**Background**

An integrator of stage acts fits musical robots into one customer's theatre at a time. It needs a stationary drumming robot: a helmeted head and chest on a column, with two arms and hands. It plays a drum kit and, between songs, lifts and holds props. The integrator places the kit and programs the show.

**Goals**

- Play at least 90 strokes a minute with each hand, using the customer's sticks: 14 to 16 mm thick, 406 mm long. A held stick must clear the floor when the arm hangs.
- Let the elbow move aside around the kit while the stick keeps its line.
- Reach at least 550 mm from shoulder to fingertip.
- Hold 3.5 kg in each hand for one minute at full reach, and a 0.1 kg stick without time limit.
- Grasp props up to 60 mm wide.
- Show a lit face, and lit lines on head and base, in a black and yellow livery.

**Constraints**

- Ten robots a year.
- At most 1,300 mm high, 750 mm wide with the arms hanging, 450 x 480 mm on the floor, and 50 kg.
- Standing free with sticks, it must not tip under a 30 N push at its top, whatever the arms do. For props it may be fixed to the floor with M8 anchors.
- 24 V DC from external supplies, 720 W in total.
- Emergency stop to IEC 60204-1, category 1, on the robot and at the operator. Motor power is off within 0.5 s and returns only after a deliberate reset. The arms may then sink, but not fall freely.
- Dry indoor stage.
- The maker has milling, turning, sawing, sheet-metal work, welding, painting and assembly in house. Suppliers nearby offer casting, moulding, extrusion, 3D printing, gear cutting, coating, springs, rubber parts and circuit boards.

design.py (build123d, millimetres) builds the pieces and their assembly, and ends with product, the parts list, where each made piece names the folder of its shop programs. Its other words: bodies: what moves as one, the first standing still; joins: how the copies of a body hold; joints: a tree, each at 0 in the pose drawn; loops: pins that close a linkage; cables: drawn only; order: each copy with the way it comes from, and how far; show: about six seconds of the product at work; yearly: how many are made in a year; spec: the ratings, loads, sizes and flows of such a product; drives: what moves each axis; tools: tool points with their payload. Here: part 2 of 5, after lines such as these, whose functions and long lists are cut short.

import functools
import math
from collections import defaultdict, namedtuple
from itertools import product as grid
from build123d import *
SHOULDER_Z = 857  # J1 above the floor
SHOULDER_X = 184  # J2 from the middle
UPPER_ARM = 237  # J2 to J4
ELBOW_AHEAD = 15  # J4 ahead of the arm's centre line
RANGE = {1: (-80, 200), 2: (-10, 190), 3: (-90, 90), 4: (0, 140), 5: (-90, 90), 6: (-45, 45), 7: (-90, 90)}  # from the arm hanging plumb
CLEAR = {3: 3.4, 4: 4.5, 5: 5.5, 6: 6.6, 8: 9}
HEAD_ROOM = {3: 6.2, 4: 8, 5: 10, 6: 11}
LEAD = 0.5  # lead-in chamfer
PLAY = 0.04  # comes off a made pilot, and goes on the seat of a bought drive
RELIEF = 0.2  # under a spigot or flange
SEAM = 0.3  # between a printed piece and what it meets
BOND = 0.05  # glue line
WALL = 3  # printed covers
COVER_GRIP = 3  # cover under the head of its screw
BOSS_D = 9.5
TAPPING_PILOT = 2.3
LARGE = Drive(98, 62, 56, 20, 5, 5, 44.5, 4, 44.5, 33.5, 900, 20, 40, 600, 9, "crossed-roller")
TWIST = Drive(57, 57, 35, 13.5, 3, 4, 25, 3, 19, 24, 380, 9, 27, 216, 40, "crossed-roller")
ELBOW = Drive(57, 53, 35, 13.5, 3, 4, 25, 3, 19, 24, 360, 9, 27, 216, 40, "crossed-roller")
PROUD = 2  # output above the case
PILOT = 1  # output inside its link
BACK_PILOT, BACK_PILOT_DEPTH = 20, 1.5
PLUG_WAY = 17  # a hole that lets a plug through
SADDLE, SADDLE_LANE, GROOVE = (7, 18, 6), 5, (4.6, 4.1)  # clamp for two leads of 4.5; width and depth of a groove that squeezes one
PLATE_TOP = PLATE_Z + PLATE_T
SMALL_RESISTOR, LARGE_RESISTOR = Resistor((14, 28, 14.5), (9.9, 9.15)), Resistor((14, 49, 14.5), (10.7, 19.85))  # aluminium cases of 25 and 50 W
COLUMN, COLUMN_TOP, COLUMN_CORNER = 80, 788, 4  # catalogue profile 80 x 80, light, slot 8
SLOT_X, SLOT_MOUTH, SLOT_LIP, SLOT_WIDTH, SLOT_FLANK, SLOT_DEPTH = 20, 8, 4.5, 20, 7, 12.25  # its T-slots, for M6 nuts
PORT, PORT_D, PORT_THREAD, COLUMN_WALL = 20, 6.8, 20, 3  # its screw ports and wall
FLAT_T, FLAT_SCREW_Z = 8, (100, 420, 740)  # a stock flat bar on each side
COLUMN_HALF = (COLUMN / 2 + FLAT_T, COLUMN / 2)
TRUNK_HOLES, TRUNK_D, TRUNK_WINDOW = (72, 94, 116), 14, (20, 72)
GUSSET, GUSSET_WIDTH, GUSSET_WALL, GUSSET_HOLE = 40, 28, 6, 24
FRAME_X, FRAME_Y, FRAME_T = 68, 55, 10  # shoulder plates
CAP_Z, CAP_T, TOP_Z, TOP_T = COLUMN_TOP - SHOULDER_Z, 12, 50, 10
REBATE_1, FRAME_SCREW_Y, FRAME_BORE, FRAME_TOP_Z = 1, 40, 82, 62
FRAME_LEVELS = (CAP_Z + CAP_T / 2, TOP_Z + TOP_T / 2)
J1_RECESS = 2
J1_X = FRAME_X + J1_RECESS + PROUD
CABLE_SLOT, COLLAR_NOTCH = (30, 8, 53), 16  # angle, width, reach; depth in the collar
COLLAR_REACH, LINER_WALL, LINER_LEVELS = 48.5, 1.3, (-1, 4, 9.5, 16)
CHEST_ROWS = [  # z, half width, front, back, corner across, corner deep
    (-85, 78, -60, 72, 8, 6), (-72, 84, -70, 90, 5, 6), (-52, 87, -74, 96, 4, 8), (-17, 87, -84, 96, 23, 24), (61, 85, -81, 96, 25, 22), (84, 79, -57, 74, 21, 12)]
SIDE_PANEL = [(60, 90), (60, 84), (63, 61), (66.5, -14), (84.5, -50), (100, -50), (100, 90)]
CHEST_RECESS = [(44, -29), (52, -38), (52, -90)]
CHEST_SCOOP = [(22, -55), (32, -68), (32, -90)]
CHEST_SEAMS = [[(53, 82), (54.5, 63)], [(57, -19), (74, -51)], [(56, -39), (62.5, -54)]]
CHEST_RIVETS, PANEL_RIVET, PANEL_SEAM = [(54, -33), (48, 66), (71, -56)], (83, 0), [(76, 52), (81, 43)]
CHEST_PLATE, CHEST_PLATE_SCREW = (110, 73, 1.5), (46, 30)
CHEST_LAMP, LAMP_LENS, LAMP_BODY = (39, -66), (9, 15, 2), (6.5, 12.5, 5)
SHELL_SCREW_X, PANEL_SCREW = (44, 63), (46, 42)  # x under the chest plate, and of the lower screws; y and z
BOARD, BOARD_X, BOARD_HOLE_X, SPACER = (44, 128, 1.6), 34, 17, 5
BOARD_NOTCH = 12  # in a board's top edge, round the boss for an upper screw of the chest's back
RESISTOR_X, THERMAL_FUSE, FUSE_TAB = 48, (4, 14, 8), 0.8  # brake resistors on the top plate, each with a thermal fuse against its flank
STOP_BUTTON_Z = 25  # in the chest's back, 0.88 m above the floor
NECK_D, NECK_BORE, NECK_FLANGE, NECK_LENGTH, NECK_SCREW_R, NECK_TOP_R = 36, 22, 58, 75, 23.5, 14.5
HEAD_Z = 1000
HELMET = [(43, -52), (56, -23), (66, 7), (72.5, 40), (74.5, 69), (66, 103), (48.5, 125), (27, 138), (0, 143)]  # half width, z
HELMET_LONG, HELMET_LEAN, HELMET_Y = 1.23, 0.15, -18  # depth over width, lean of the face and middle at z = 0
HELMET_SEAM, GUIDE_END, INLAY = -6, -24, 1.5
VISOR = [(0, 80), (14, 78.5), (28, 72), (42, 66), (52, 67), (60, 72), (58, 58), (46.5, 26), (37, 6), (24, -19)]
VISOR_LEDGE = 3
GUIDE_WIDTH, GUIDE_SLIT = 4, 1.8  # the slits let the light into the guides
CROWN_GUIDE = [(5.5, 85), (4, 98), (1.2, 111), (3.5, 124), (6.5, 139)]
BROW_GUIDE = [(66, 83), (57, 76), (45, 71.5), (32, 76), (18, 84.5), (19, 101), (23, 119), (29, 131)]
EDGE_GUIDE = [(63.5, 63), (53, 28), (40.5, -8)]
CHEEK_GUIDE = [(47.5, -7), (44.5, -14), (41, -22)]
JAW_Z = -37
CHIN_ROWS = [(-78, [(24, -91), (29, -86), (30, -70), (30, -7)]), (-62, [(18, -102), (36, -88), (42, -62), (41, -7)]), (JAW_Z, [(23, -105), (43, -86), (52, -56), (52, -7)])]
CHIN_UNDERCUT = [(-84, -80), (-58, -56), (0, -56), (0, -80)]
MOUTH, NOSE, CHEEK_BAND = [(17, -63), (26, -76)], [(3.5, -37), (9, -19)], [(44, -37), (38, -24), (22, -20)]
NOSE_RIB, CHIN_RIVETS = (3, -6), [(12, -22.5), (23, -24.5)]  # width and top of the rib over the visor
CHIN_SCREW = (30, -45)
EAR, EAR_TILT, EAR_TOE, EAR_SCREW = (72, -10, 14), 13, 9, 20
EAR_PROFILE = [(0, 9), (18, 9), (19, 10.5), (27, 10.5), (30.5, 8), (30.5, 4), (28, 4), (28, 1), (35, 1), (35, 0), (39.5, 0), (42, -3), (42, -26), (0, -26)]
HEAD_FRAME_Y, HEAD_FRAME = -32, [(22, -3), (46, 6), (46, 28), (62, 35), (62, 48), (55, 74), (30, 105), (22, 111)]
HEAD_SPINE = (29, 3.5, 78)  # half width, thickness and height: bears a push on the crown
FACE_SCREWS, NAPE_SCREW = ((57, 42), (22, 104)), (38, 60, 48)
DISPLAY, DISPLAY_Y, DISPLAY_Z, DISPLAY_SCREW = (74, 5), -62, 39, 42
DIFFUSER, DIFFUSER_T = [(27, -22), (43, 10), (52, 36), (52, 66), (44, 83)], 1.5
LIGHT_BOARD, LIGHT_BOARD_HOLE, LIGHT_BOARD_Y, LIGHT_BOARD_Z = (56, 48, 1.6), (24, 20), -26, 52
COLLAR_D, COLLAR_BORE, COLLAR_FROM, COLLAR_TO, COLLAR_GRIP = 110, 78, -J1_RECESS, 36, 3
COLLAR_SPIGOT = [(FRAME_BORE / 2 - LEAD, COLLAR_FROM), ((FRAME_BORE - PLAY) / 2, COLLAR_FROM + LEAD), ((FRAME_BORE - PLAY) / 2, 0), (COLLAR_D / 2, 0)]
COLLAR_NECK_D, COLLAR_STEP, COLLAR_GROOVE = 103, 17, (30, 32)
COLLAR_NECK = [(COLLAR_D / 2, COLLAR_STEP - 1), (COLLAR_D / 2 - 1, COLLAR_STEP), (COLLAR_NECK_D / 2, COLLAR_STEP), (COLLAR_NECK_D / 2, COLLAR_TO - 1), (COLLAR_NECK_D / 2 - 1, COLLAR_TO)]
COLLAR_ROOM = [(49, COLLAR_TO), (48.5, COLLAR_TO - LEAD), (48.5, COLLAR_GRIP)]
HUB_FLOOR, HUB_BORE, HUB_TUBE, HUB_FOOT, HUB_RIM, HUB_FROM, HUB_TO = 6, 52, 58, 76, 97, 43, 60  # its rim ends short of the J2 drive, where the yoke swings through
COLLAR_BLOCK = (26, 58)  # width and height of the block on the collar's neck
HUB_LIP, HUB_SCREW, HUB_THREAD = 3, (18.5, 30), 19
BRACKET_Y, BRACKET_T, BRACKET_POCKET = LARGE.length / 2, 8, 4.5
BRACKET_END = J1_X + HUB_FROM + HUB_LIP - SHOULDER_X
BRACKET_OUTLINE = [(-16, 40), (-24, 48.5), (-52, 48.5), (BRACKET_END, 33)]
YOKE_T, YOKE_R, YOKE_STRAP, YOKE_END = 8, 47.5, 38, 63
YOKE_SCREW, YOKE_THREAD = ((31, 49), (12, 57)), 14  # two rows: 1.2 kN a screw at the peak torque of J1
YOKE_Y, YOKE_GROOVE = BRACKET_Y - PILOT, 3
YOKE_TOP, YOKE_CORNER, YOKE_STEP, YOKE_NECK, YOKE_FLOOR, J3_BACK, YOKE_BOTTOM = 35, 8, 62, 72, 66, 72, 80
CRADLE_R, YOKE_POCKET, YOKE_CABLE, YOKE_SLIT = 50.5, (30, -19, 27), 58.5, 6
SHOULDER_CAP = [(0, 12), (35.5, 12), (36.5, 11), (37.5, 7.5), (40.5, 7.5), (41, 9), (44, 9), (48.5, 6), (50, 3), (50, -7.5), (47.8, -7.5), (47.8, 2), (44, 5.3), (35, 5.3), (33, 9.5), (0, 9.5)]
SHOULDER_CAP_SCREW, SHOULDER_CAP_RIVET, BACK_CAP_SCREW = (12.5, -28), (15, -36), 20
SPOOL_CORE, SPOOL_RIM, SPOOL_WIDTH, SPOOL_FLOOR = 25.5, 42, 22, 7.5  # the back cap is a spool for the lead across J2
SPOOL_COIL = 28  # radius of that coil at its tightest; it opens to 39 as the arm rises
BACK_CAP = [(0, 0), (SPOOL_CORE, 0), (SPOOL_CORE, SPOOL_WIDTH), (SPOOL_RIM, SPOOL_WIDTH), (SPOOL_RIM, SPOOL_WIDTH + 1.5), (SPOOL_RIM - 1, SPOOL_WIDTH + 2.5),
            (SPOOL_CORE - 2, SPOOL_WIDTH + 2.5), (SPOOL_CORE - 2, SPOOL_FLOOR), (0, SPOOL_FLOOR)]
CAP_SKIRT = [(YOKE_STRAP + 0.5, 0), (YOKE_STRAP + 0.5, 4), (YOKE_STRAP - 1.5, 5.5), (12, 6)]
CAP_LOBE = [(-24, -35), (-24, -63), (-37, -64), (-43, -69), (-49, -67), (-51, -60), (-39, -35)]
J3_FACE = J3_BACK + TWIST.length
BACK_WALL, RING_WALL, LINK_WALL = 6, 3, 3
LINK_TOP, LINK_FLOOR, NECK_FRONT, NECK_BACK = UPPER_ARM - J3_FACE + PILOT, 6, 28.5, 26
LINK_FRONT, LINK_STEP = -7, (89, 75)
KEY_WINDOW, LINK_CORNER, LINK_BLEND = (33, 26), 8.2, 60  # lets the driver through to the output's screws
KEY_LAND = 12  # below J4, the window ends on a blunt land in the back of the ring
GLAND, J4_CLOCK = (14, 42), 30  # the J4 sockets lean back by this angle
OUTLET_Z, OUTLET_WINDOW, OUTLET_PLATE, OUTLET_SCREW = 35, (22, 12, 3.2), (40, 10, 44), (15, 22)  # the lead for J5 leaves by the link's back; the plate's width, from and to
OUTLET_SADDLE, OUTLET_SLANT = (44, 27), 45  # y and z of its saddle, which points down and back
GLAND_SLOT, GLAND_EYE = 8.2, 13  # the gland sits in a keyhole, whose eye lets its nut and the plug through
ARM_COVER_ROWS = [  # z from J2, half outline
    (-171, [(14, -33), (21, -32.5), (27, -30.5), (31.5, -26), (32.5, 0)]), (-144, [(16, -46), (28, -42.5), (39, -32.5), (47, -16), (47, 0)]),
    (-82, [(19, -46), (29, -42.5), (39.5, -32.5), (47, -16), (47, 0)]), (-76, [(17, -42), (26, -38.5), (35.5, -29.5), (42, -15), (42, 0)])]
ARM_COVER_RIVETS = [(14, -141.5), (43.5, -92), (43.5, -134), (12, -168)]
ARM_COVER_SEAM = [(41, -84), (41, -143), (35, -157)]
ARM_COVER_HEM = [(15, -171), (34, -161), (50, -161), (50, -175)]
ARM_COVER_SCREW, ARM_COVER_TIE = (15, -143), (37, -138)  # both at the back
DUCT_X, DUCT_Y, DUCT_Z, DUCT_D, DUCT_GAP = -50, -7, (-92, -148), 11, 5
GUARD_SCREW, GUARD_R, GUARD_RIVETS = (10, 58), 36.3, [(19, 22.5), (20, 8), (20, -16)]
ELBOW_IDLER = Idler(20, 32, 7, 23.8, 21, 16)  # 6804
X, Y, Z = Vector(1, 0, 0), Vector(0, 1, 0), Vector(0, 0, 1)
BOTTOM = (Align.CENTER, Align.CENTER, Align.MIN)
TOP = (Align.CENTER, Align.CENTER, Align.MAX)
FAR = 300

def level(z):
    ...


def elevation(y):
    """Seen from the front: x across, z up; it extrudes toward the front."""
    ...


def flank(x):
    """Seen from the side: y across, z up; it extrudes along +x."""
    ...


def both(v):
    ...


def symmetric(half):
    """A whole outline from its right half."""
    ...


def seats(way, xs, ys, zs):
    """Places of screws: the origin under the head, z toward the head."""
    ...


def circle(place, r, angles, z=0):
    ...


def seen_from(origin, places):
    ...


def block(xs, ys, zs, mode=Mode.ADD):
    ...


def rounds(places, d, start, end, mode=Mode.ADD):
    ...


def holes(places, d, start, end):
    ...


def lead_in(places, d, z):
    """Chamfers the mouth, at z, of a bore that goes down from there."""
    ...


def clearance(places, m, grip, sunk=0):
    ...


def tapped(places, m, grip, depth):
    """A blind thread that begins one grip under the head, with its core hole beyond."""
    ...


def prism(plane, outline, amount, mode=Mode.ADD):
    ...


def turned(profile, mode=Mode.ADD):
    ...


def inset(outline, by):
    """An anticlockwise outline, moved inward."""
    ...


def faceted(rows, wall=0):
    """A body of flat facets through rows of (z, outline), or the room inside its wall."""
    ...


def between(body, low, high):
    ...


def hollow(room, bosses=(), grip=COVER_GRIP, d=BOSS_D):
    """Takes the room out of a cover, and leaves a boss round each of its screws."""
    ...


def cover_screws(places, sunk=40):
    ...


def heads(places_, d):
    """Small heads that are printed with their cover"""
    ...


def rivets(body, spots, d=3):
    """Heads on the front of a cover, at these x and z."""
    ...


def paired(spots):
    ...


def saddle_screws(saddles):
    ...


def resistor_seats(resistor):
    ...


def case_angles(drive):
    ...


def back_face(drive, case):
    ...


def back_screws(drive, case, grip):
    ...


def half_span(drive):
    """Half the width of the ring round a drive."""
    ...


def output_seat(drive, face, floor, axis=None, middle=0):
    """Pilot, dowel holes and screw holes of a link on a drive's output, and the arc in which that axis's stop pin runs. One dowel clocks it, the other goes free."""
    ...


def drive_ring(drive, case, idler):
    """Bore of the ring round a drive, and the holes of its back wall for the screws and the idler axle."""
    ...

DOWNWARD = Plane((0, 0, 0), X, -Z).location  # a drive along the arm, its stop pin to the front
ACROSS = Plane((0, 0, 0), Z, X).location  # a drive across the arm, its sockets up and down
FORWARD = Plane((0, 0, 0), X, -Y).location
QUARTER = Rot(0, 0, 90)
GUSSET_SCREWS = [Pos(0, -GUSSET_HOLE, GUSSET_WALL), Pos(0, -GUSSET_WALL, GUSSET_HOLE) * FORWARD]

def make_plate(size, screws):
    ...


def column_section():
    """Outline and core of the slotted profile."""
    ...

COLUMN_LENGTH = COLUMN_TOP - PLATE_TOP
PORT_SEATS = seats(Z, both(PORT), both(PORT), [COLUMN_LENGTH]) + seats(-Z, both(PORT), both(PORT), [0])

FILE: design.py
TRUNK_SEATS = seats(-Y, [0], [-COLUMN / 2], [z - PLATE_TOP for z in TRUNK_HOLES])
FLAT_LENGTH = COLUMN_LENGTH - 1
FLAT_SCREWS = [Plane((FLAT_T, y, z - PLATE_TOP), Y, X).location for y in both(SLOT_X) for z in FLAT_SCREW_Z]
FLATS = [Rot(0, 0, a) * Pos(COLUMN / 2, 0, PLATE_TOP) for a in (0, 180)]
FLAT_SINK = 13.5  # for ISO 10642 M6


def make_column():
    outline, core = column_section()
    with BuildPart() as p:
        with BuildSketch() as section:
            Polygon(*outline, align=None)
            fillet(section.vertices().filter_by(lambda v: min(abs(v.X), abs(v.Y)) > COLUMN / 2 - 1), COLUMN_CORNER)
            Polygon(*core, align=None, mode=Mode.SUBTRACT)
        extrude(amount=COLUMN_LENGTH)
        holes(PORT_SEATS[:4], PORT_D, 0, -COLUMN_LENGTH)
        holes(PORT_SEATS, 8, 0, -PORT_THREAD)
        holes(TRUNK_SEATS, TRUNK_D, 0, -2 * COLUMN_WALL)
    return p.part


def make_column_flat():
    """Closes the slots in a side of the column, and stiffens it; origin in the column's face."""
    with BuildPart() as p:
        block((0, FLAT_T), both(COLUMN / 2), (0, FLAT_LENGTH))
        with Locations(*FLAT_SCREWS):
            CounterSinkHole(CLEAR[6] / 2, FLAT_SINK / 2, FLAT_T, 90)
    return p.part


def make_gusset():
    """Origin where the column's face meets the base plate."""
    with BuildPart() as p:
        prism(flank(-GUSSET_WIDTH / 2), [(0, 0), (-GUSSET, 0), (-GUSSET, GUSSET_WALL + 2), (-GUSSET_WALL - 2, GUSSET), (0, GUSSET)], GUSSET_WIDTH)
        with BuildSketch(level(GUSSET_WALL)):
            with Locations((0, -GUSSET_WALL)):
                RectangleRounded(GUSSET_WIDTH - 6, 2 * GUSSET, 5.2, align=(Align.CENTER, Align.MAX))
        extrude(amount=GUSSET, mode=Mode.SUBTRACT)
        clearance(GUSSET_SCREWS, 6, GUSSET_WALL)
    return p.part


# ================================================================ chest
FRAME_GRIP = 4
FRAME_SCREWS = seats(X, [FRAME_X + REBATE_1 + FRAME_GRIP], both(FRAME_SCREW_Y), FRAME_LEVELS)
FRONT_SCREWS = seats(-Y, both(SHELL_SCREW_X[0]), [-FRAME_Y - COVER_GRIP], FRAME_LEVELS[1:]) + seats(-Y, both(SHELL_SCREW_X[1]), [-FRAME_Y - COVER_GRIP], FRAME_LEVELS[:1])
REAR_SCREWS = seats(Y, both(BOARD_X), [FRAME_Y + COVER_GRIP], FRAME_LEVELS[1:]) + seats(Y, both(SHELL_SCREW_X[1]), [FRAME_Y + COVER_GRIP], FRAME_LEVELS[:1])
BOARD_SEATS = seats(Y, [s * BOARD_X + x for s in both(1) for x in both(BOARD_HOLE_X)], [FRAME_Y], FRAME_LEVELS)
PANEL_SCREWS = seats(X, [FRAME_X + FRAME_T + COVER_GRIP], both(PANEL_SCREW[0]), [PANEL_SCREW[1]])
NECK_SCREWS = circle(Pos(0, 0, TOP_Z + TOP_T), NECK_SCREW_R, range(45, 360, 90), 5)
RESISTORS = [Pos(x, 0, TOP_Z + TOP_T) for x in both(RESISTOR_X)]
RESISTOR_SEATS = resistor_seats(LARGE_RESISTOR)
STOP_BUTTON = Plane((0, CHEST_ROWS[3][3], STOP_BUTTON_Z), -X, Y).location
J1_OUTPUT = Plane((J1_X, 0, 0), Y, X).location
J1_CASE = J1_OUTPUT * Rot(0, 0, -90 - sum(RANGE[1]) / 2)
COLLAR = Plane((FRAME_X + FRAME_T, 0, 0), Y, X).location
J1_SCREWS = circle(J1_CASE, LARGE.case_r, case_angles(LARGE), FRAME_X + FRAME_T + COLLAR_GRIP - J1_X)


def cross_plate_threads(z, thickness):
    """(seats, size, grip, depth) of the threads in the edges of a plate between the shoulder plates."""
    here = lambda places: seen_from(Pos(0, 0, z), [s for s in places if z < s.position.Z < z + thickness])
    return [(here(FRAME_SCREWS + [Rot(0, 0, 180) * s for s in FRAME_SCREWS]), 5, FRAME_GRIP, 13), (here(FRONT_SCREWS + REAR_SCREWS), 3, COVER_GRIP, 7), (here(BOARD_SEATS), 3, 0, 7)]


def cross_plate(z, thickness):
    """Its origin is in the middle of its underside."""
    block(both(FRAME_X + REBATE_1), both(FRAME_Y), (0, thickness))
    for thread in cross_plate_threads(z, thickness):
        tapped(*thread)


def make_column_cap():
    with BuildPart() as p:
        cross_plate(CAP_Z, CAP_T)
        clearance(seats(Z, both(PORT), both(PORT), [CAP_T]), 8, CAP_T)
        with BuildSketch():
            RectangleRounded(*TRUNK_WINDOW, 8.2)  # the trunk comes up here
        extrude(amount=CAP_T, mode=Mode.SUBTRACT)
    return p.part


def make_top_plate():
    with BuildPart() as p:
        cross_plate(TOP_Z, TOP_T)
        holes([Pos(0, 0, TOP_T)], NECK_D - 6, 0, -TOP_T)
        lead_in([Pos(0, 0, TOP_T)], NECK_D - 6, 0)
        holes(seen_from(Pos(0, 0, TOP_Z), NECK_SCREWS), 4, 0, -FAR)
        holes(seen_from(Pos(0, 0, TOP_Z), [r * s for r in RESISTORS for s in RESISTOR_SEATS]), 3, 0, -FAR)  # the plate is the resistors' heat sink
    return p.part


def make_shoulder_plate():
    """Origin on J1, in the plate's inner face."""
    here = lambda places: seen_from(Pos(FRAME_X, 0, 0), places)
    angle, width, reach = CABLE_SLOT
    inner = Rot(0, -90, 0)
    with BuildPart() as p:
        with BuildSketch(flank(0)):
            with Locations((0, CAP_Z)):
                Rectangle(2 * FRAME_Y, FRAME_TOP_Z - CAP_Z, align=(Align.CENTER, Align.MIN))
            chamfer(vertices(), 5)
            Circle(FRAME_BORE / 2, mode=Mode.SUBTRACT)
            with Locations(*[Rot(0, 0, a) * Pos(reach / 2, 0) for a in (angle, 180 - angle)]):
                SlotCenterToCenter(reach, width, mode=Mode.SUBTRACT)
        extrude(amount=FRAME_T)
        holes([inner], LARGE.d + PLAY, 0, -J1_RECESS)
        lead_in([inner], LARGE.d + PLAY, 0)
        lead_in([ACROSS], FRAME_BORE, FRAME_T)
        for z0, z1 in ((CAP_Z, CAP_Z + CAP_T), (TOP_Z, FRAME_TOP_Z)):
            block((0, REBATE_1), both(FRAME_Y), (z0, z1), Mode.SUBTRACT)
        clearance(here(FRAME_SCREWS), 5, FRAME_GRIP, FRAME_T)
        holes(here(J1_SCREWS), CLEAR[4], 0, -FAR)
        holes(here(PANEL_SCREWS), 3, 0, -FAR)
    return p.part


def make_slot_liner():
    """Keeps the lead for J2 off the edges of the shoulder plate and the collar; origin on J1, in the plate's inner face, x along the slot."""
    _, width, reach = CABLE_SLOT
    with BuildPart() as p:
        for size, mode in ((width - 2 * BOND, Mode.ADD), (width - 2 * LINER_WALL, Mode.SUBTRACT)):
            for z, end in zip(LINER_LEVELS, (reach, reach, COLLAR_REACH, COLLAR_REACH)):
                with BuildSketch(level(z)):
                    with Locations((end / 2, 0)):
                        SlotCenterToCenter(end, size)
            loft(ruled=True, mode=mode)
        holes([Location()], FRAME_BORE + 4, -FAR, FAR)
        holes([Location()], LARGE.d + 2 * SEAM, -FAR, J1_RECESS + SEAM)
    return p.part


NECK_PROFILE = [(NECK_BORE / 2, -3), (NECK_D / 2 - 3.5, -3), (NECK_D / 2 - 3 - PLAY / 2, -2.5), (NECK_D / 2 - 3 - PLAY / 2, 0), (NECK_FLANGE / 2, 0), (NECK_FLANGE / 2, 5),
                (NECK_D / 2, 5), (NECK_D / 2, NECK_LENGTH - LEAD), (NECK_D / 2 - LEAD, NECK_LENGTH), (NECK_BORE / 2, NECK_LENGTH)]
NECK_TOP_SCREWS = circle(Pos(0, 0, NECK_LENGTH + 5), NECK_TOP_R, range(45, 360, 90))


def make_neck_post():
    with BuildPart() as p:
        turned(NECK_PROFILE)
        clearance(seen_from(Pos(0, 0, TOP_Z + TOP_T), NECK_SCREWS), 4, 5)
        tapped(NECK_TOP_SCREWS, 3, 5, 8)
    return p.part


@functools.cache
def chest_body(wall=0):
    rows = [(z, symmetric([(x - cx, y0), (x, y0 + cy), (x, y1 - cy), (x - cx, y1)])) for z, x, y0, y1, cx, cy in CHEST_ROWS]
    return between(faceted(rows, wall), rows[0][0] + wall, rows[-1][0] - wall)


def chest_plate_place():
    (z0, _, y0, *_), (z1, _, y1, *_) = CHEST_ROWS[3:5]
    return Plane((0, (y0 + y1) / 2, (z0 + z1) / 2), X, (0, z0 - z1, y1 - y0)).location * Pos(0, 0, -1)


CHEST_PLATE_SCREWS = seats(Z, both(CHEST_PLATE_SCREW[0]), (-CHEST_PLATE_SCREW[1], CHEST_PLATE_SCREW[1] - 6), [CHEST_PLATE[2]])
RECESS_Y = -67


def chest_openings():
    """Side panels, collars, column and neck."""
    for s in both(1):
        prism(elevation(FAR / 2), [(s * x, z) for x, z in SIDE_PANEL], FAR, Mode.SUBTRACT)
    holes([ACROSS], COLLAR_D + 1, -FAR, FAR)
    block(*[both(half + 1) for half in COLUMN_HALF], (-FAR, CAP_Z), Mode.SUBTRACT)
    holes([Location()], NECK_D + 1, 0, FAR)


def make_chest_front():
    plate = chest_plate_place()
    with BuildPart() as p:
        add(chest_body())
        hollow(chest_body(WALL), FRONT_SCREWS)
        prism(elevation(RECESS_Y + 4), symmetric([(x + 2.5, max(z + 2.5, -80)) for x, z in CHEST_RECESS]), 20)
        add(chest_body(), mode=Mode.INTERSECT)
        prism(elevation(RECESS_Y), symmetric(CHEST_RECESS), 30, Mode.SUBTRACT)
        prism(elevation(RECESS_Y + 1.5), symmetric(CHEST_SCOOP), 30, Mode.SUBTRACT)
        block(both(COLUMN_HALF[0] + 1), (0, -FAR), (-FAR, -75.5), Mode.SUBTRACT)
        prism(elevation(RECESS_Y + 2), [(7.5 * math.cos(math.radians(a)), -53 + 4 * math.sin(math.radians(a))) for a in range(0, 360, 30)], 5)
        for x in both(CHEST_LAMP[0]):
            with Locations((x, RECESS_Y, CHEST_LAMP[1])):
                Box(LAMP_BODY[0] + 2 * SEAM, 20, LAMP_BODY[1] + 2 * SEAM, mode=Mode.SUBTRACT)
        with Locations(plate):
            Box(CHEST_PLATE[0] + 2 * SEAM, CHEST_PLATE[1] + 2 * SEAM, 3, align=BOTTOM, mode=Mode.SUBTRACT)
        rounds([plate * s for s in CHEST_PLATE_SCREWS], 7, -2, -10.5)
        holes([plate * s for s in CHEST_PLATE_SCREWS], TAPPING_PILOT, 0, -11)
        add(face_prism([o for line in CHEST_SEAMS for o in guide_outlines(line, 1)]).cut(chest_body(0.7)), mode=Mode.SUBTRACT)
        rivets(chest_body(), paired(CHEST_RIVETS), 4)
        cover_screws(FRONT_SCREWS)
        chest_openings()
        split(bisect_by=elevation(-SEAM / 2))
    return p.part


def make_chest_back():
    with BuildPart() as p:
        add(chest_body())
        hollow(chest_body(WALL), REAR_SCREWS)
        cover_screws(REAR_SCREWS)
        chest_openings()
        with BuildSketch(elevation(FAR / 2)):
            with Locations((0, 18)), GridLocations(80, 9, 2, 9):
                SlotOverall(30, 3.5)  # vents
        extrude(amount=FAR / 2 - FRAME_Y - 10, mode=Mode.SUBTRACT)
        holes([STOP_BUTTON], 22.4, 1, -WALL - 1)
        split(bisect_by=elevation(SEAM / 2), keep=Keep.BOTTOM)
    return p.part


@functools.cache
def make_chest_panel_left():
    with BuildPart() as p:
        add(chest_body())
        hollow(chest_body(WALL), PANEL_SCREWS)
        prism(elevation(FAR / 2), inset(SIDE_PANEL, SEAM), FAR, Mode.INTERSECT)
        add(face_prism(guide_outlines(PANEL_SEAM, 1, [1])).cut(chest_body(0.7)), mode=Mode.SUBTRACT)
        rivets(chest_body(), [PANEL_RIVET], 2.4)
        holes([ACROSS], COLLAR_D + 1, 0, FAR)
        cover_screws(PANEL_SCREWS)
    return p.part


def make_chest_plate():
    return make_plate(CHEST_PLATE, CHEST_PLATE_SCREWS)


def make_board(size, hole):
    with BuildPart() as p:
        with BuildSketch():
            Rectangle(size[0], size[1])
            with GridLocations(2 * hole[0], 2 * hole[1], 2, 2):
                Circle(1.6, mode=Mode.SUBTRACT)
        extrude(amount=size[2])
    return p.part


BOARD_HOLE = (BOARD_HOLE_X, (FRAME_LEVELS[1] - FRAME_LEVELS[0]) / 2)


def board_place(side):
    """The sockets face the back, where the chest opens."""
    return Plane((side * BOARD_X, FRAME_Y + SPACER, sum(FRAME_LEVELS) / 2), -X, Y).location


BOARD_PLUGS = {"supply in": (0, -46), "supply out": (0, -33), "bus in": (0, -18), "bus out": (0, -7), "resistor": (0, 46)}
LIGHT_PLUGS = {"display": (-14, -17), "supply": (0, -17), "lights": (14, -17)}


def make_distribution_board():
    with BuildPart() as p:
        add(make_board(BOARD, BOARD_HOLE))
        with BuildSketch():
            with Locations((0, BOARD_HOLE[1] + BOARD_NOTCH / 2)):
                SlotCenterToCenter(BOARD_NOTCH, BOARD_NOTCH, rotation=90)
        extrude(amount=BOARD[2], mode=Mode.SUBTRACT)
    return p.part


def make_light_board():
    return make_board(LIGHT_BOARD, LIGHT_BOARD_HOLE)


# ================================================================ head
@functools.cache
def helmet(depth=0):
    """The helmet's egg shape, or the one that lies this deep under its skin."""
    outer = Edge.make_spline([Vector(r, 0, z) for r, z in HELMET], [Vector(0.45, 0, 1), -X])
    points = [outer @ (k / 12) + (outer % (k / 12)).cross(Y) * depth for k in range(13)]
    with BuildPart() as p:
        with BuildSketch(Plane.XZ):
            with BuildLine():
                Spline(*[(q.X, q.Z) for q in points[:-1]], (0, points[-1].Z), tangents=[(0.45, 1), (-1, 0)])
                Polyline((0, points[-1].Z), (0, points[0].Z), (points[0].X, points[0].Z))
            make_face()
        revolve(axis=Axis.Z)
    egg = p.part.solid().rotate(Axis.Z, 90)
    return egg.transform_geometry(Matrix([[1, 0, 0, 0], [0, HELMET_LONG, HELMET_LEAN, HELMET_Y], [0, 0, 1, 0]]))


def ribbon(line, width):
    """Outline of a band along a line."""
    points = [Vector(*p) for p in line]
    ways = [(b - a).normalized() for a, b in zip(points, points[1:])]
    out = [(Z.cross(a) + Z.cross(b)) * (width / 2 / (1 + a.dot(b))) for a, b in zip(ways[:1] + ways, ways + ways[-1:])]
    ends = [p + w * (width / 2) for p, w in ((points[0], -ways[0]), (points[-1], ways[-1]))]
    points = [ends[0], *points[1:-1], ends[1]]
    return [(q.X, q.Y) for q in [p - o for p, o in zip(points, out)] + [p + o for p, o in zip(points, out)][::-1]]


def face_prism(outlines, back=GUIDE_END):
    """Outlines as seen from the front, drawn through the face."""
    with BuildPart() as p:
        with BuildSketch(elevation(back)):
            for outline in outlines:
                Polygon(*outline, align=None)
        extrude(amount=120)
    return p.part


def guide_outlines(line, width, sides=both(1)):
    return [ribbon([(s * x, z) for x, z in line], width) for s in sides]


def make_inlay(outlines, proud, back=GUIDE_END - SEAM):
    with BuildPart() as p:
        add(face_prism(outlines, back))
        add(helmet(-proud), mode=Mode.INTERSECT)
        add(helmet(INLAY), mode=Mode.SUBTRACT)
    return p.part


VISOR_OUTLINE = symmetric(VISOR)[::-1]


def make_visor():
    return make_inlay([inset(VISOR_OUTLINE, SEAM)], 0.3)


def make_crown_guide():
    return make_inlay(guide_outlines(CROWN_GUIDE, GUIDE_WIDTH), 0.6)


@functools.cache
def make_brow_guide_left():
    return make_inlay(guide_outlines(BROW_GUIDE, GUIDE_WIDTH, [1]), 0.6)


@functools.cache
def make_edge_guide_left():
    return make_inlay(guide_outlines(EDGE_GUIDE, GUIDE_WIDTH, [1]), 0.6)


@functools.cache
def make_cheek_guide_left():
    return make_inlay(guide_outlines(CHEEK_GUIDE, GUIDE_WIDTH - 0.8, [1]), 0.6)


EAR_PLACE = Pos(*EAR) * Rot(0, 0, -EAR_TOE) * Rot(0, EAR_TILT, 0) * Plane((0, 0, 0), Y, X).location
EAR_SCREWS = circle(EAR_PLACE, EAR_SCREW, (0, 180), -1)
FACE_SEATS = [s for x, z in FACE_SCREWS for s in seats(Y, both(x), [HEAD_FRAME_Y], [z])]
NAPE_SEATS = seats(Y, both(NAPE_SCREW[0]), [NAPE_SCREW[2] + COVER_GRIP], [NAPE_SCREW[1]])
CHIN_SEATS = seats(-Z, both(CHIN_SCREW[0]), [CHIN_SCREW[1]], [JAW_Z - WALL])
DISPLAY_SEATS = seats(-Y, both(DISPLAY_SCREW), [DISPLAY_Y - 2], [DISPLAY_Z])
LIGHT_BOARD_PLACE = Plane((0, LIGHT_BOARD_Y, LIGHT_BOARD_Z), -X, Y).location
LIGHT_BOARD_SEATS = [LIGHT_BOARD_PLACE * s for s in seats(Z, both(LIGHT_BOARD_HOLE[0]), both(LIGHT_BOARD_HOLE[1]), [LIGHT_BOARD[2]])]


def mirrored(place, even="X"):
    """The place on the other side of the robot, for a piece that is symmetric along that axis of its own."""
    plane, flip = Plane(place), lambda v: Vector(-v.X, v.Y, v.Z)
    return Plane(flip(plane.origin), flip(plane.x_dir) * (-1 if even == "X" else 1), flip(plane.z_dir) * (-1 if even == "Z" else 1)).location


def helmet_shell(posts, ear_screw):
    """The shell with its posts (seat, diameter, from, to) and the bosses for one screw of each ear pod."""
    ears = [ear_screw, mirrored(ear_screw)]
    posts = [*posts, *[(s, 8, -17, 0) for s in ears]]
    add(helmet())
    add(helmet(WALL).cut(*[Solid.make_cylinder(d / 2, b - a, Plane(s * Pos(0, 0, a))) for s, d, a, b in posts]), mode=Mode.SUBTRACT)
    holes(ears, TAPPING_PILOT, 0, -18)


def make_helmet_front():
    lines = [(CROWN_GUIDE, GUIDE_WIDTH), (BROW_GUIDE, GUIDE_WIDTH), (EDGE_GUIDE, GUIDE_WIDTH), (CHEEK_GUIDE, GUIDE_WIDTH - 0.8)]
    lit = [CROWN_GUIDE[0:2], CROWN_GUIDE[1:3], *zip(BROW_GUIDE[1:5], BROW_GUIDE[2:6]), EDGE_GUIDE[1:3], CHEEK_GUIDE[0:2]]
    slits = [o for a, b in lit for o in guide_outlines([tuple(u + (v - u) * t for u, v in zip(a, b)) for t in (0.25, 0.75)], GUIDE_SLIT)]
    with BuildPart() as p:
        helmet_shell([*[(s, 8, -80, -WALL) for s in FACE_SEATS], *[(s, 30, -WALL - 8, 0) for s in [Pos(math.copysign(8, c.position.X), 0, 0) * c for c in CHIN_SEATS]]], EAR_SCREWS[1])
        block(both(FAR), (HELMET_SEAM - SEAM / 2, FAR), both(FAR), Mode.SUBTRACT)
        block(both(FAR), both(FAR), (-FAR, JAW_Z), Mode.SUBTRACT)
        beds = face_prism([VISOR_OUTLINE, *[o for line, width in lines for o in guide_outlines(line, width + 2 * SEAM)]])
        add(beds.cut(helmet(INLAY + BOND)), mode=Mode.SUBTRACT)
        add(face_prism([inset(VISOR_OUTLINE, VISOR_LEDGE)], HEAD_FRAME_Y - 8), mode=Mode.SUBTRACT)
        add(face_prism(slits, HEAD_FRAME_Y - 4), mode=Mode.SUBTRACT)
        holes(FACE_SEATS + CHIN_SEATS, TAPPING_PILOT, 0, -11)
    return p.part

def make_helmet_back():
    with BuildPart() as p:
        helmet_shell([(s, BOSS_D, -COVER_GRIP, 60) for s in NAPE_SEATS], EAR_SCREWS[0])
        block(both(FAR), (HELMET_SEAM + SEAM / 2, -FAR), both(FAR), Mode.SUBTRACT)
        block(both(FAR), both(FAR), (-FAR, HELMET[0][1] + 3), Mode.SUBTRACT)
        cover_screws(NAPE_SEATS)
        with BuildSketch(elevation(FAR / 2)):
            with Locations((0, 12)), GridLocations(0, 8, 1, 4):
                SlotOverall(50, 3)  # vents
        extrude(amount=FAR / 2 - 30, mode=Mode.SUBTRACT)
    return p.part


def make_chin_guard():
    rows = [(z, symmetric(half)) for z, half in CHIN_ROWS]
    front = CHIN_ROWS[-1][1][0][1]
    with BuildPart() as band:
        add(faceted([(JAW_Z, symmetric([(20, front + 3), (CHEEK_BAND[0][0] - 4, -84), (CHEEK_BAND[0][0] - 4, -50)])),
                     (CHEEK_BAND[1][1], symmetric([(18, front + 5), (CHEEK_BAND[1][0] - 3, -84), (CHEEK_BAND[1][0] - 3, -50)])),
                     (CHEEK_BAND[2][1], symmetric([(14, front + 8), (CHEEK_BAND[2][0], -90), (CHEEK_BAND[2][0], -50)]))]))
        rivets(band.part, paired(CHIN_RIVETS), 2.4)
        prism(elevation(front + 15), symmetric(NOSE), 15)
        add(face_prism([symmetric([(NOSE_RIB[0] / 2, NOSE[1][1] - 2), (NOSE_RIB[0] / 2, NOSE_RIB[1])])]).intersect(helmet(-2.7)).solids())
        add(helmet(-0.7), mode=Mode.SUBTRACT)
    with BuildPart() as p:
        add(faceted(rows))
        room = between(faceted(rows, WALL + 1), CHIN_UNDERCUT[1][1] - 2, JAW_Z - WALL)
        add(room, mode=Mode.SUBTRACT)
        prism(flank(-FAR / 2), CHIN_UNDERCUT, FAR, Mode.SUBTRACT)
        block(both(22), (-60, 0), (-FAR, 0), Mode.SUBTRACT)
        prism(elevation(-88), symmetric(MOUTH), 30, Mode.SUBTRACT)
        block(both(16), (-87, -91), (-71.5, -68))
        rounds([Pos(0, -87, -69.5) * FORWARD], 8, 0, 5.5)
        add(band.part)
        holes(CHIN_SEATS, CLEAR[3], 0, -WALL)
        holes(CHIN_SEATS, HEAD_ROOM[3] + 1, 0, 30)
    return p.part


@functools.cache
def make_ear_pod_left():
    """Origin on the pod's axis."""
    with BuildPart() as p:
        turned(EAR_PROFILE)
        screws = seen_from(EAR_PLACE, EAR_SCREWS)
        add(helmet(-BOND).moved(EAR_PLACE.inverse()), mode=Mode.SUBTRACT)
        holes([Location()], 28, 6, -FAR)
        holes(screws, CLEAR[3], 0, -30)
        holes(screws, HEAD_ROOM[3], 0, 20)
    return p.part


NECK_TOP = SHOULDER_Z + TOP_Z + TOP_T + NECK_LENGTH - HEAD_Z
HEAD_STRIPS = [Pos(0, HEAD_FRAME_Y - WALL, 90) * Rot(0, 90, 0), *[Pos(x, HEAD_FRAME_Y - WALL, DISPLAY_Z) for x in both(31)]]


def make_diffuser():
    """Round the display; the LED strips light it from behind."""
    with BuildPart() as p:
        prism(elevation(DISPLAY_Y + DIFFUSER_T), symmetric(DIFFUSER), DIFFUSER_T)
        holes(DISPLAY_SEATS, CLEAR[3], 0, -5)
        holes(seats(-Y, [0], [DISPLAY_Y], [DISPLAY_Z - 18]), 14, 0, -5)
    return p.part


def make_head_frame():
    with BuildPart() as p:
        prism(elevation(HEAD_FRAME_Y), symmetric(HEAD_FRAME), WALL)
        block(both(21), (HEAD_FRAME_Y - WALL, 21), (NECK_TOP - 4, NECK_TOP + 5))
        block(both(HEAD_SPINE[0]), (HEAD_FRAME_Y, HEAD_FRAME_Y + HEAD_SPINE[1]), (0, HEAD_SPINE[2]))
        for x in both(21):
            prism(flank(x - 1.5), [(HEAD_FRAME_Y - 1, NECK_TOP), (18, NECK_TOP), (18, NECK_TOP + 7), (HEAD_FRAME_Y - 1, 24)], WALL)
        holes([Pos(0, 0, NECK_TOP)], NECK_D + 2 * SEAM, 0, -5)
        holes([Pos(0, 0, NECK_TOP)], NECK_BORE, 0, 5)
        clearance([Pos(0, 0, NECK_TOP - NECK_LENGTH) * s for s in NECK_TOP_SCREWS], 3, 5)
        rounds(DISPLAY_SEATS, 8, -2 - DIFFUSER_T, DISPLAY_Y - 2 - HEAD_FRAME_Y + 1)
        rounds(LIGHT_BOARD_SEATS, 7, -LIGHT_BOARD[2], HEAD_FRAME_Y - LIGHT_BOARD_Y - WALL)
        rounds(NAPE_SEATS, BOSS_D, -COVER_GRIP, HEAD_FRAME_Y - NAPE_SCREW[2] - COVER_GRIP - 1)
        holes(DISPLAY_SEATS + LIGHT_BOARD_SEATS + NAPE_SEATS, TAPPING_PILOT, 0, -11)
        holes(FACE_SEATS, CLEAR[3], 0, -WALL)
        holes(seats(Y, [0], [HEAD_FRAME_Y], [14]), 20, HEAD_SPINE[1], -WALL)  # leads of display and strips
    return p.part


# ================================================================ shoulder
J2_OUTPUT = Pos(0, -BRACKET_Y, 0) * FORWARD
J2_CASE = J2_OUTPUT * QUARTER
J3_CASE = Pos(0, 0, -J3_FACE) * DOWNWARD
BRACKET_SCREWS = seats(Y, [(BRACKET_END + J1_X + HUB_TO - SHOULDER_X) / 2], [BRACKET_Y + BRACKET_T], [s * z for z in HUB_SCREW for s in both(1)])
BACK_CAP_PLACE = Plane((0, BRACKET_Y + BRACKET_T, 0), X, Y).location
BACK_CAP_SCREWS = circle(Location(), BACK_CAP_SCREW, (90, 270), COVER_GRIP)
YOKE_GLAND = Plane((0, YOKE_Y, -YOKE_CABLE), X, Y).location
YOKE_OUTSIDE = Pos(0, -YOKE_Y - YOKE_T, 0) * FORWARD
YOKE_SCREWS = [s for x, z in YOKE_SCREW for s in seats(-Y, both(x), [-YOKE_Y - YOKE_T], [-z])]
SHOULDER_CAP_SCREWS = seats(Z, both(SHOULDER_CAP_SCREW[0]), [SHOULDER_CAP_SCREW[1]], [7])
HUB_PROFILE = [(0, 0), (LARGE.pilot / 2, 0), (LARGE.pilot / 2, -PILOT), (HUB_FOOT / 2 - LEAD, -PILOT), (HUB_FOOT / 2, LEAD - PILOT), (HUB_FOOT / 2, HUB_FLOOR), (HUB_TUBE / 2, HUB_FLOOR),
               (HUB_TUBE / 2, HUB_FROM), (HUB_RIM / 2 - 1, HUB_FROM), (HUB_RIM / 2, HUB_FROM + 1), (HUB_RIM / 2, HUB_TO - 1), (HUB_RIM / 2 - 1, HUB_TO), (HUB_BORE / 2, HUB_TO),
               (HUB_BORE / 2, HUB_FLOOR), (0, HUB_FLOOR)]
HUB_CABLE_Z, HUB_POCKET_Z = 30, HUB_FROM + WALL + 1
HUB_THREADS = (seen_from(Pos(-SHOULDER_X, 0, 0) * J1_OUTPUT, BRACKET_SCREWS), 6, BRACKET_T, HUB_THREAD)


def make_shoulder_collar():
    """Fixed to the chest; the lead for J2 coils inside it."""
    angle, width, _ = CABLE_SLOT
    with BuildPart() as p:
        turned([(COLLAR_BORE / 2, COLLAR_FROM), *COLLAR_SPIGOT, *COLLAR_NECK, *COLLAR_ROOM, (COLLAR_BORE / 2, COLLAR_GRIP)])
        with BuildSketch(level(COLLAR_GROOVE[0])):
            Circle(COLLAR_D / 2)
            Circle(COLLAR_NECK_D / 2 - 1, mode=Mode.SUBTRACT)
        extrude(amount=COLLAR_GROOVE[1] - COLLAR_GROOVE[0], mode=Mode.SUBTRACT)
        clearance(seen_from(COLLAR, J1_SCREWS), 4, COLLAR_GRIP)
        with BuildSketch(level(COLLAR_FROM)):
            with Locations(Rot(0, 0, angle) * Pos(COLLAR_REACH / 2, 0)):
                SlotCenterToCenter(COLLAR_REACH, width)
        extrude(amount=COLLAR_NOTCH, mode=Mode.SUBTRACT)
    return p.part


def make_collar_block():
    """Bonded on top of the collar's neck; origin on J1, in the collar's foot."""
    width, top = COLLAR_BLOCK
    with BuildPart() as p:
        block((COLLAR_STEP + SEAM, COLLAR_TO + 2), both(width / 2), (COLLAR_NECK_D / 2 - 5, top))
        chamfer(p.edges().filter_by(Axis.X).group_by(Axis.Z)[-1], 2)
        holes([ACROSS], COLLAR_NECK_D + 2 * BOND, 0, FAR)
    return p.part


def make_shoulder_hub():
    """On the output of J1; x points to the back."""
    with BuildPart() as p:
        turned(HUB_PROFILE)
        output_seat(LARGE, Location(), HUB_FLOOR, 1)
        block((BRACKET_Y, FAR), both(FAR), (HUB_FROM + HUB_LIP, FAR), Mode.SUBTRACT)
        with BuildSketch(level(HUB_POCKET_Z)) as pocket:
            Circle(HUB_RIM / 2 - WALL)
            with Locations((14, 0)):
                Rectangle(FAR, FAR, align=(Align.MIN, Align.CENTER), mode=Mode.SUBTRACT)
            fillet(pocket.vertices(), 6)
        extrude(amount=HUB_TO, mode=Mode.SUBTRACT)
        tapped(*HUB_THREADS)
        with BuildSketch(Plane((-HUB_TUBE, 0, HUB_CABLE_Z), Y, X)):
            SlotOverall(30, 12)  # the lead passes into the bore
        extrude(amount=HUB_TUBE, mode=Mode.SUBTRACT)
    return p.part


def make_shoulder_bracket():
    """Carries the J2 drive by its back; origin on J2."""
    with BuildPart() as p:
        with BuildSketch(elevation(BRACKET_Y + BRACKET_T)) as outline:
            Circle(LARGE.d / 2)
            Polygon(*BRACKET_OUTLINE, *[(x, -z) for x, z in reversed(BRACKET_OUTLINE)], align=None)
            fillet(outline.vertices().filter_by(lambda v: BRACKET_OUTLINE[1][0] < v.X < 0), 3.2)
        extrude(amount=BRACKET_T)
        centring_boss(back_face(LARGE, J2_CASE))
        clearance(back_screws(LARGE, J2_CASE, BRACKET_T), 4, BRACKET_T)
        clearance(BRACKET_SCREWS, 6, BRACKET_T)
        holes([BACK_CAP_PLACE * s for s in BACK_CAP_SCREWS], 3, 0, -COVER_GRIP - BRACKET_T)
        with BuildSketch(elevation(BRACKET_Y)):
            Circle(LARGE.case_r - 5.5)
            Circle(BACK_PILOT / 2 + 3, mode=Mode.SUBTRACT)
        extrude(amount=-BRACKET_POCKET, mode=Mode.SUBTRACT)
        holes([BACK_CAP_PLACE], PLUG_WAY, 0, -FAR)
    return p.part


def centring_boss(back):
    """Enters the recess in the back of a drive."""
    with Locations(back * Rot(180, 0, 0)):
        Cylinder((BACK_PILOT - PLAY) / 2, BACK_PILOT_DEPTH - RELIEF, align=BOTTOM)


def make_shoulder_cheek():
    """On the output of J2; origin on J2."""
    with BuildPart() as p:
        with BuildSketch(elevation(-YOKE_Y)) as outline:
            Circle(YOKE_R)
            Rectangle(2 * YOKE_STRAP, YOKE_END, align=(Align.CENTER, Align.MAX))
            fillet(outline.vertices().filter_by(lambda v: -YOKE_END + 1 < v.Y < -1), 7)
        extrude(amount=YOKE_T)
        output_seat(LARGE, J2_OUTPUT, YOKE_T - PILOT, 2, 90)
        holes([J2_OUTPUT], 26, 0, YOKE_T)
        clearance(YOKE_SCREWS, 6, YOKE_T)
        holes([YOKE_OUTSIDE * s for s in SHOULDER_CAP_SCREWS], 3, 0, -FAR)
        with BuildSketch(Plane(YOKE_OUTSIDE)):
            SlotArc(Edge.make_circle(36, start_angle=-35, end_angle=215), 16)
        extrude(amount=-YOKE_GROOVE, mode=Mode.SUBTRACT)
    return p.part


YOKE_PROFILE = [(0, -YOKE_STEP), (YOKE_NECK / 2, -YOKE_STEP), (YOKE_NECK / 2, LEAD - YOKE_BOTTOM), (YOKE_NECK / 2 - LEAD, -YOKE_BOTTOM),
                ((TWIST.d + PLAY) / 2 + LEAD, -YOKE_BOTTOM), ((TWIST.d + PLAY) / 2, LEAD - YOKE_BOTTOM), ((TWIST.d + PLAY) / 2, -J3_BACK), (0, -J3_BACK)]


def make_yoke_base():
    """Cradles the J2 drive and carries the J3 drive; origin on J2."""
    with BuildPart() as p:
        turned(YOKE_PROFILE)
        with BuildSketch(level(-YOKE_STEP)):
            Rectangle(2 * YOKE_STRAP, 2 * YOKE_Y)
            fillet(vertices().group_by(Axis.Y)[-1], YOKE_CORNER)
        extrude(amount=YOKE_STEP - YOKE_TOP)
        holes([FORWARD], 2 * CRADLE_R, -FAR, FAR)
        for s, depth in ((-1, YOKE_END), (1, YOKE_FLOOR)):  # flats for the cheek, and for the gland
            block(both(FAR), (s * YOKE_Y, s * FAR), (0, -depth), Mode.SUBTRACT)
        with BuildSketch(level(-YOKE_FLOOR)):
            Circle(YOKE_POCKET[0])
            with Locations((0, YOKE_POCKET[1])):
                Rectangle(FAR, YOKE_POCKET[2] - YOKE_POCKET[1], align=(Align.CENTER, Align.MIN), mode=Mode.INTERSECT)
            fillet(vertices().filter_by(lambda v: abs(v.Y) > 1), 6)
        extrude(amount=YOKE_FLOOR, mode=Mode.SUBTRACT)
        tapped(YOKE_SCREWS, 6, YOKE_T, YOKE_THREAD)
        holes([YOKE_GLAND], GLAND_SLOT, 0, -YOKE_Y)
        block(both(YOKE_SLIT / 2), (0, FAR), (0, -YOKE_CABLE), Mode.SUBTRACT)  # the lead is laid in from above
        clearance(back_screws(TWIST, J3_CASE, J3_BACK - YOKE_FLOOR), 3, J3_BACK - YOKE_FLOOR)
        holes([J3_CASE], PLUG_WAY, 0, -FAR)
    return p.part


@functools.cache
def make_shoulder_cap_left():
    """z points away from the cheek's outer face."""
    back = SHOULDER_CAP[9][1]
    with BuildPart() as p:
        turned(SHOULDER_CAP)
        with BuildSketch(Plane((0, -YOKE_END, 0), X, Y)):  # skirt over the cheek's strap
            Polygon(*[(x, -z) for x, z in symmetric(CAP_SKIRT)], align=None)
        skirt = extrude(amount=30, mode=Mode.PRIVATE)
        lobe = faceted([(-1, CAP_LOBE[::-1]), (3, CAP_LOBE[::-1]), (5.5, inset(CAP_LOBE[::-1], 2.5))])
        add([part.cut(Solid.make_cylinder(YOKE_R + 0.5, 30, level(-15))) for part in (skirt, lobe)])
        block(both(YOKE_STRAP + SEAM), (0, -FAR), (0, back), Mode.SUBTRACT)
        block(both(YOKE_STRAP + 5), (0, CAP_LOBE[0][1]), (0, back), Mode.SUBTRACT)
        holes(seen_from(YOKE_OUTSIDE, YOKE_SCREWS), 11.5, 0, 3.7)
        rounds(SHOULDER_CAP_SCREWS, BOSS_D, -7, 3)
        with BuildSketch(level(SHOULDER_CAP[0][1])):
            for middle, half, r, width in ((0, 12, 33, 2), (180, 12, 33, 2), (270, 24, math.hypot(*SHOULDER_CAP_SCREW), 6.4)):
                SlotArc(Edge.make_circle(r, start_angle=middle - half, end_angle=middle + half), width - 0.4)
            with Locations((0, 32)):
                Rectangle(2, 6)
        extrude(amount=-0.8, mode=Mode.SUBTRACT)
        heads(seats(Z, both(SHOULDER_CAP_RIVET[0]), SHOULDER_CAP_RIVET[1:], [SHOULDER_CAP[3][1]]), 2.4)
        holes(SHOULDER_CAP_SCREWS, CLEAR[3], 0, -7)
        holes(SHOULDER_CAP_SCREWS, HEAD_ROOM[3] + SEAM, 0, 10)
    return p.part


def make_cap(profile, screws):
    """A round cover on a cheek's outer face, on two bosses."""
    top = max(z for _, z in profile)
    with BuildPart() as p:
        turned(profile)
        rounds(screws, 8.4, -COVER_GRIP, top - COVER_GRIP - 1.5)
        cover_screws(screws)
    return p.part


def make_back_cap():
    """The spool for the lead across J2. Its foot clamps that lead on the bracket, in a groove for the left arm or one for the right."""
    (wide, deep), bend = GROOVE, SPOOL_COIL / 2
    with BuildPart() as p:
        turned(BACK_CAP)
        for x in both(bend):
            with BuildSketch():
                SlotArc(Edge.make_circle(bend, Plane((x, 0, 0)), 180, 360), wide)
            extrude(amount=deep, mode=Mode.SUBTRACT)
        holes([Location()], PLUG_WAY + 3, 0, SPOOL_FLOOR - 1)
        rounds([Pos(0, 0, SPOOL_FLOOR)], PLUG_WAY + 7, 0, 1)
        cover_screws(BACK_CAP_SCREWS)
    return p.part


def make_lead_saddle():
    """Origin in its seat, x along the leads."""
    (length, _, height), (wide, deep) = SADDLE, GROOVE
    with BuildPart() as p:
        Box(*SADDLE, align=BOTTOM)
        chamfer(p.edges().filter_by(Axis.X).group_by(Axis.Z)[-1], 1.2)
        for y in both(SADDLE_LANE):
            for x, flare in ((-length / 2, 0.3), (1 - length / 2, 0), (length / 2 - 1, 0), (length / 2, 0.3)):
                with BuildSketch(flank(x)):
                    with Locations((y, 0)):
                        SlotOverall(2 * (deep + flare), wide + 2 * flare, rotation=90)
            loft(ruled=True, mode=Mode.SUBTRACT)
        clearance(saddle_screws([Location()]), 3, height)
    return p.part


# ================================================================ upper arm and elbow
ELBOW_AT = Pos(0, -ELBOW_AHEAD, -UPPER_ARM)
J3_OUTPUT = ELBOW_AT.inverse() * J3_CASE * QUARTER
ELBOW_HALF = WRIST_HALF = half_span(ELBOW)
J4_OUTPUT = Pos(ELBOW_HALF + PROUD, 0, 0) * ACROSS
J4_CASE = J4_OUTPUT * Rot(0, 0, -J4_CLOCK)
ARM_COVER_SCREWS = seats(Y, both(ARM_COVER_SCREW[0]), [NECK_BACK + COVER_GRIP], [ARM_COVER_SCREW[1]])
ARM_COVER_TIES = seats(Y, both(ARM_COVER_TIE[0]), [COVER_GRIP], [ARM_COVER_TIE[1]])
GUARD_SCREWS = seats(-Y, both(GUARD_SCREW[0]), [LINK_FRONT - COVER_GRIP], [GUARD_SCREW[1]])
GLAND_PLACE = Plane((-ELBOW_HALF, *GLAND), Y, -X).location


LINK_NECK = [(LINK_FRONT, 0), (ELBOW.d / 2 + RING_WALL, 0), (ELBOW_AHEAD + NECK_BACK, LINK_STEP[0]), (ELBOW_AHEAD + NECK_BACK, LINK_TOP), (ELBOW_AHEAD - NECK_FRONT, LINK_TOP),
             (ELBOW_AHEAD - NECK_FRONT, LINK_STEP[0]), (LINK_FRONT, LINK_STEP[1])]

LINK_BACK = Plane((0, *LINK_NECK[1]), X, (0, LINK_STEP[0], LINK_NECK[1][0] - LINK_NECK[2][0])).location  # y runs down the link's back
OUTLET_SCREWS = [LINK_BACK * Pos(x, -OUTLET_SCREW[1], COVER_GRIP) for x in both(OUTLET_SCREW[0])]
OUTLET_THREADS = (OUTLET_SCREWS, 3, COVER_GRIP, 6.5)
OUTLET_SEAT = Pos(0, *OUTLET_SADDLE) * Rot(-OUTLET_SLANT, 0, 0) * QUARTER


def outlet_window(smaller, start, end, mode):
    width, height, corner = OUTLET_WINDOW
    with BuildSketch(elevation(end)) as window:
        with Locations((0, OUTLET_Z)):
            RectangleRounded(width - 2 * smaller, height - 2 * smaller, corner - smaller)
    extrude(window.sketch, end - start, dir=-Y, mode=mode)


def link_outline():
    """Side view of the upper-arm link: the neck, blended into the elbow's ring."""
    with BuildSketch() as s:
        Circle(ELBOW.d / 2 + RING_WALL)
        Polygon(*LINK_NECK, align=None)
        fillet(s.vertices().filter_by(lambda v: abs(v.X - LINK_FRONT) < 0.01), 8.5)
    return s.sketch


def key_window(place, depth):
    with BuildSketch(Plane(place)) as window:
        RectangleRounded(*KEY_WINDOW, LINK_CORNER)
    extrude(window.sketch, depth, dir=Plane(place).z_dir, mode=Mode.SUBTRACT)


@functools.cache
def make_upper_arm_link_left():
    """From the output of J3 to the ring round the J4 drive; origin on J4."""
    ring = ELBOW.d / 2 + RING_WALL
    with BuildPart() as p:
        extrude(flank(-ELBOW_HALF) * link_outline(), 2 * ELBOW_HALF, dir=X)
        with BuildSketch(flank(LINK_WALL - ELBOW_HALF)) as pocket:
            Polygon(*inset(LINK_NECK, LINK_WALL), align=None)
            with Locations((0, LINK_TOP - PILOT - LINK_FLOOR)):
                Rectangle(FAR, FAR, align=(Align.CENTER, Align.MIN), mode=Mode.SUBTRACT)
            with Locations((0, ring)):
                Rectangle(FAR, FAR, align=(Align.CENTER, Align.MAX), mode=Mode.SUBTRACT)
            knee = lambda v: v.X > 0 and abs(v.Y - LINK_STEP[0]) < 1
            fillet(pocket.vertices().filter_by(lambda v: not knee(v) and (v.Y > LINK_STEP[0] - 2 or v.Y < ring + 0.1)), LINK_CORNER)
            fillet(pocket.vertices().filter_by(knee), LINK_BLEND)
        extrude(amount=2 * ELBOW_HALF, mode=Mode.SUBTRACT)
        drive_ring(ELBOW, J4_CASE, ELBOW_IDLER)
        output_seat(TWIST, J3_OUTPUT, LINK_FLOOR, 3)
        key_window(Pos(0, ELBOW_AHEAD, ring + 1) * DOWNWARD, 2 * ring + 2)
        key_window(Plane((0, ELBOW_AHEAD, -KEY_LAND - KEY_WINDOW[1] / 2), X, Y).location, ring)
        holes(seen_from(ELBOW_AT, ARM_COVER_SCREWS) + GUARD_SCREWS, 3, 0, -COVER_GRIP - 5)
        outlet_window(0, NECK_BACK, FAR, Mode.SUBTRACT)
        tapped(*OUTLET_THREADS)
        with BuildSketch(flank(-ELBOW_HALF)):
            with Locations((GLAND[0], GLAND[1] + GLAND_EYE / 2)):
                SlotCenterToCenter(GLAND_EYE, GLAND_SLOT, rotation=90)
            with Locations((GLAND[0], GLAND[1] + GLAND_EYE)):
                Circle(PLUG_WAY / 2)
        extrude(amount=LINK_WALL, mode=Mode.SUBTRACT)
    return p.part


def make_elbow_outlet():
    """Lines the window in the link's back, and carries the saddle from which the loop across J4 hangs; origin on J4."""
    width, low, high = OUTLET_PLATE
    with BuildPart() as p:
        with Locations(OUTLET_SEAT):
            Box(SADDLE[0] + 2, SADDLE[1], 17, align=TOP)
        split(bisect_by=Plane(LINK_BACK))
        with Locations(LINK_BACK * Pos(0, -(low + high) / 2, 0)):
            Box(width, high - low, COVER_GRIP, align=BOTTOM)
        outlet_window(SEAM, LINK_NECK[1][0], LINK_NECK[1][0] + 5, Mode.ADD)
        outlet_window(SEAM + 1.2, 0, FAR, Mode.SUBTRACT)
        holes([OUTLET_SEAT], TAPPING_PILOT, 0, -8)
        cover_screws(OUTLET_SCREWS)
    return p.part


@functools.cache
def arm_cover_body(wall=0):
    rows = [(z, symmetric(half[:-1] + [(x, -y) for x, y in reversed(half[:-1])])) for z, half in ARM_COVER_ROWS]
    return faceted(rows, wall)


def arm_cover(bosses, grip):
    """The faceted yellow cover; origin on J2. The lead for J4 coils inside it."""
    add(arm_cover_body())
    hollow(between(arm_cover_body(WALL), -FAR, ARM_COVER_ROWS[-1][0] - 2), bosses, grip)
    holes([Location()], YOKE_NECK + 2, 0, -YOKE_BOTTOM - 2)
    for s in both(1):
        prism(elevation(FAR / 2), [(s * x, z) for x, z in [*ARM_COVER_HEM, (ARM_COVER_HEM[0][0], ARM_COVER_HEM[-1][1])]], FAR, Mode.SUBTRACT)


def make_arm_cover_back():
    with BuildPart() as p:
        arm_cover(ARM_COVER_SCREWS + ARM_COVER_TIES, COVER_GRIP)
        cover_screws(ARM_COVER_SCREWS + ARM_COVER_TIES)
        split(bisect_by=elevation(0), keep=Keep.BOTTOM)
    return p.part


@functools.cache
def make_arm_cover_left():
    """The front half; the lead comes out into its duct by a notch in the seam."""
    with BuildPart() as p:
        arm_cover(ARM_COVER_TIES, FAR / 2)
        split(bisect_by=elevation(0))
        holes(ARM_COVER_TIES, TAPPING_PILOT, 0, -11)
        rivets(arm_cover_body(), paired(ARM_COVER_RIVETS), 2.4)
        add(face_prism(guide_outlines(ARM_COVER_SEAM, 0.8), -12).cut(arm_cover_body(0.6)), mode=Mode.SUBTRACT)
        with BuildSketch(Plane((-40, 0, DUCT_Z[0] - 16), Y, -X)):
            RectangleRounded(8 - 2 * DUCT_Y, 36, 4)
        extrude(amount=20, mode=Mode.SUBTRACT)
    return p.part


def make_cable_duct():
    """Origin at its upper end; it is bonded to the cover on its +x side, and is open to the back, so that the lead lifts out."""
    length, face = DUCT_Z[0] - DUCT_Z[1], -ARM_COVER_ROWS[1][1][-1][0] - DUCT_X - BOND
    with BuildPart() as p:
        Sphere(DUCT_D / 2)
        Cylinder(DUCT_D / 2, length, align=TOP)
        block((0, face), both(DUCT_D / 2 + 1.5), (DUCT_D / 2 + 1, 4 - length))
        holes([Location()], DUCT_D - 4, 0, -length)
        block((0, FAR), both(DUCT_D / 2 - 2), (0, -length), Mode.SUBTRACT)
        block((face - DUCT_GAP, FAR), (0, FAR), (0, -length), Mode.SUBTRACT)
        block((face, FAR), both(FAR), both(FAR), Mode.SUBTRACT)
    return p.part
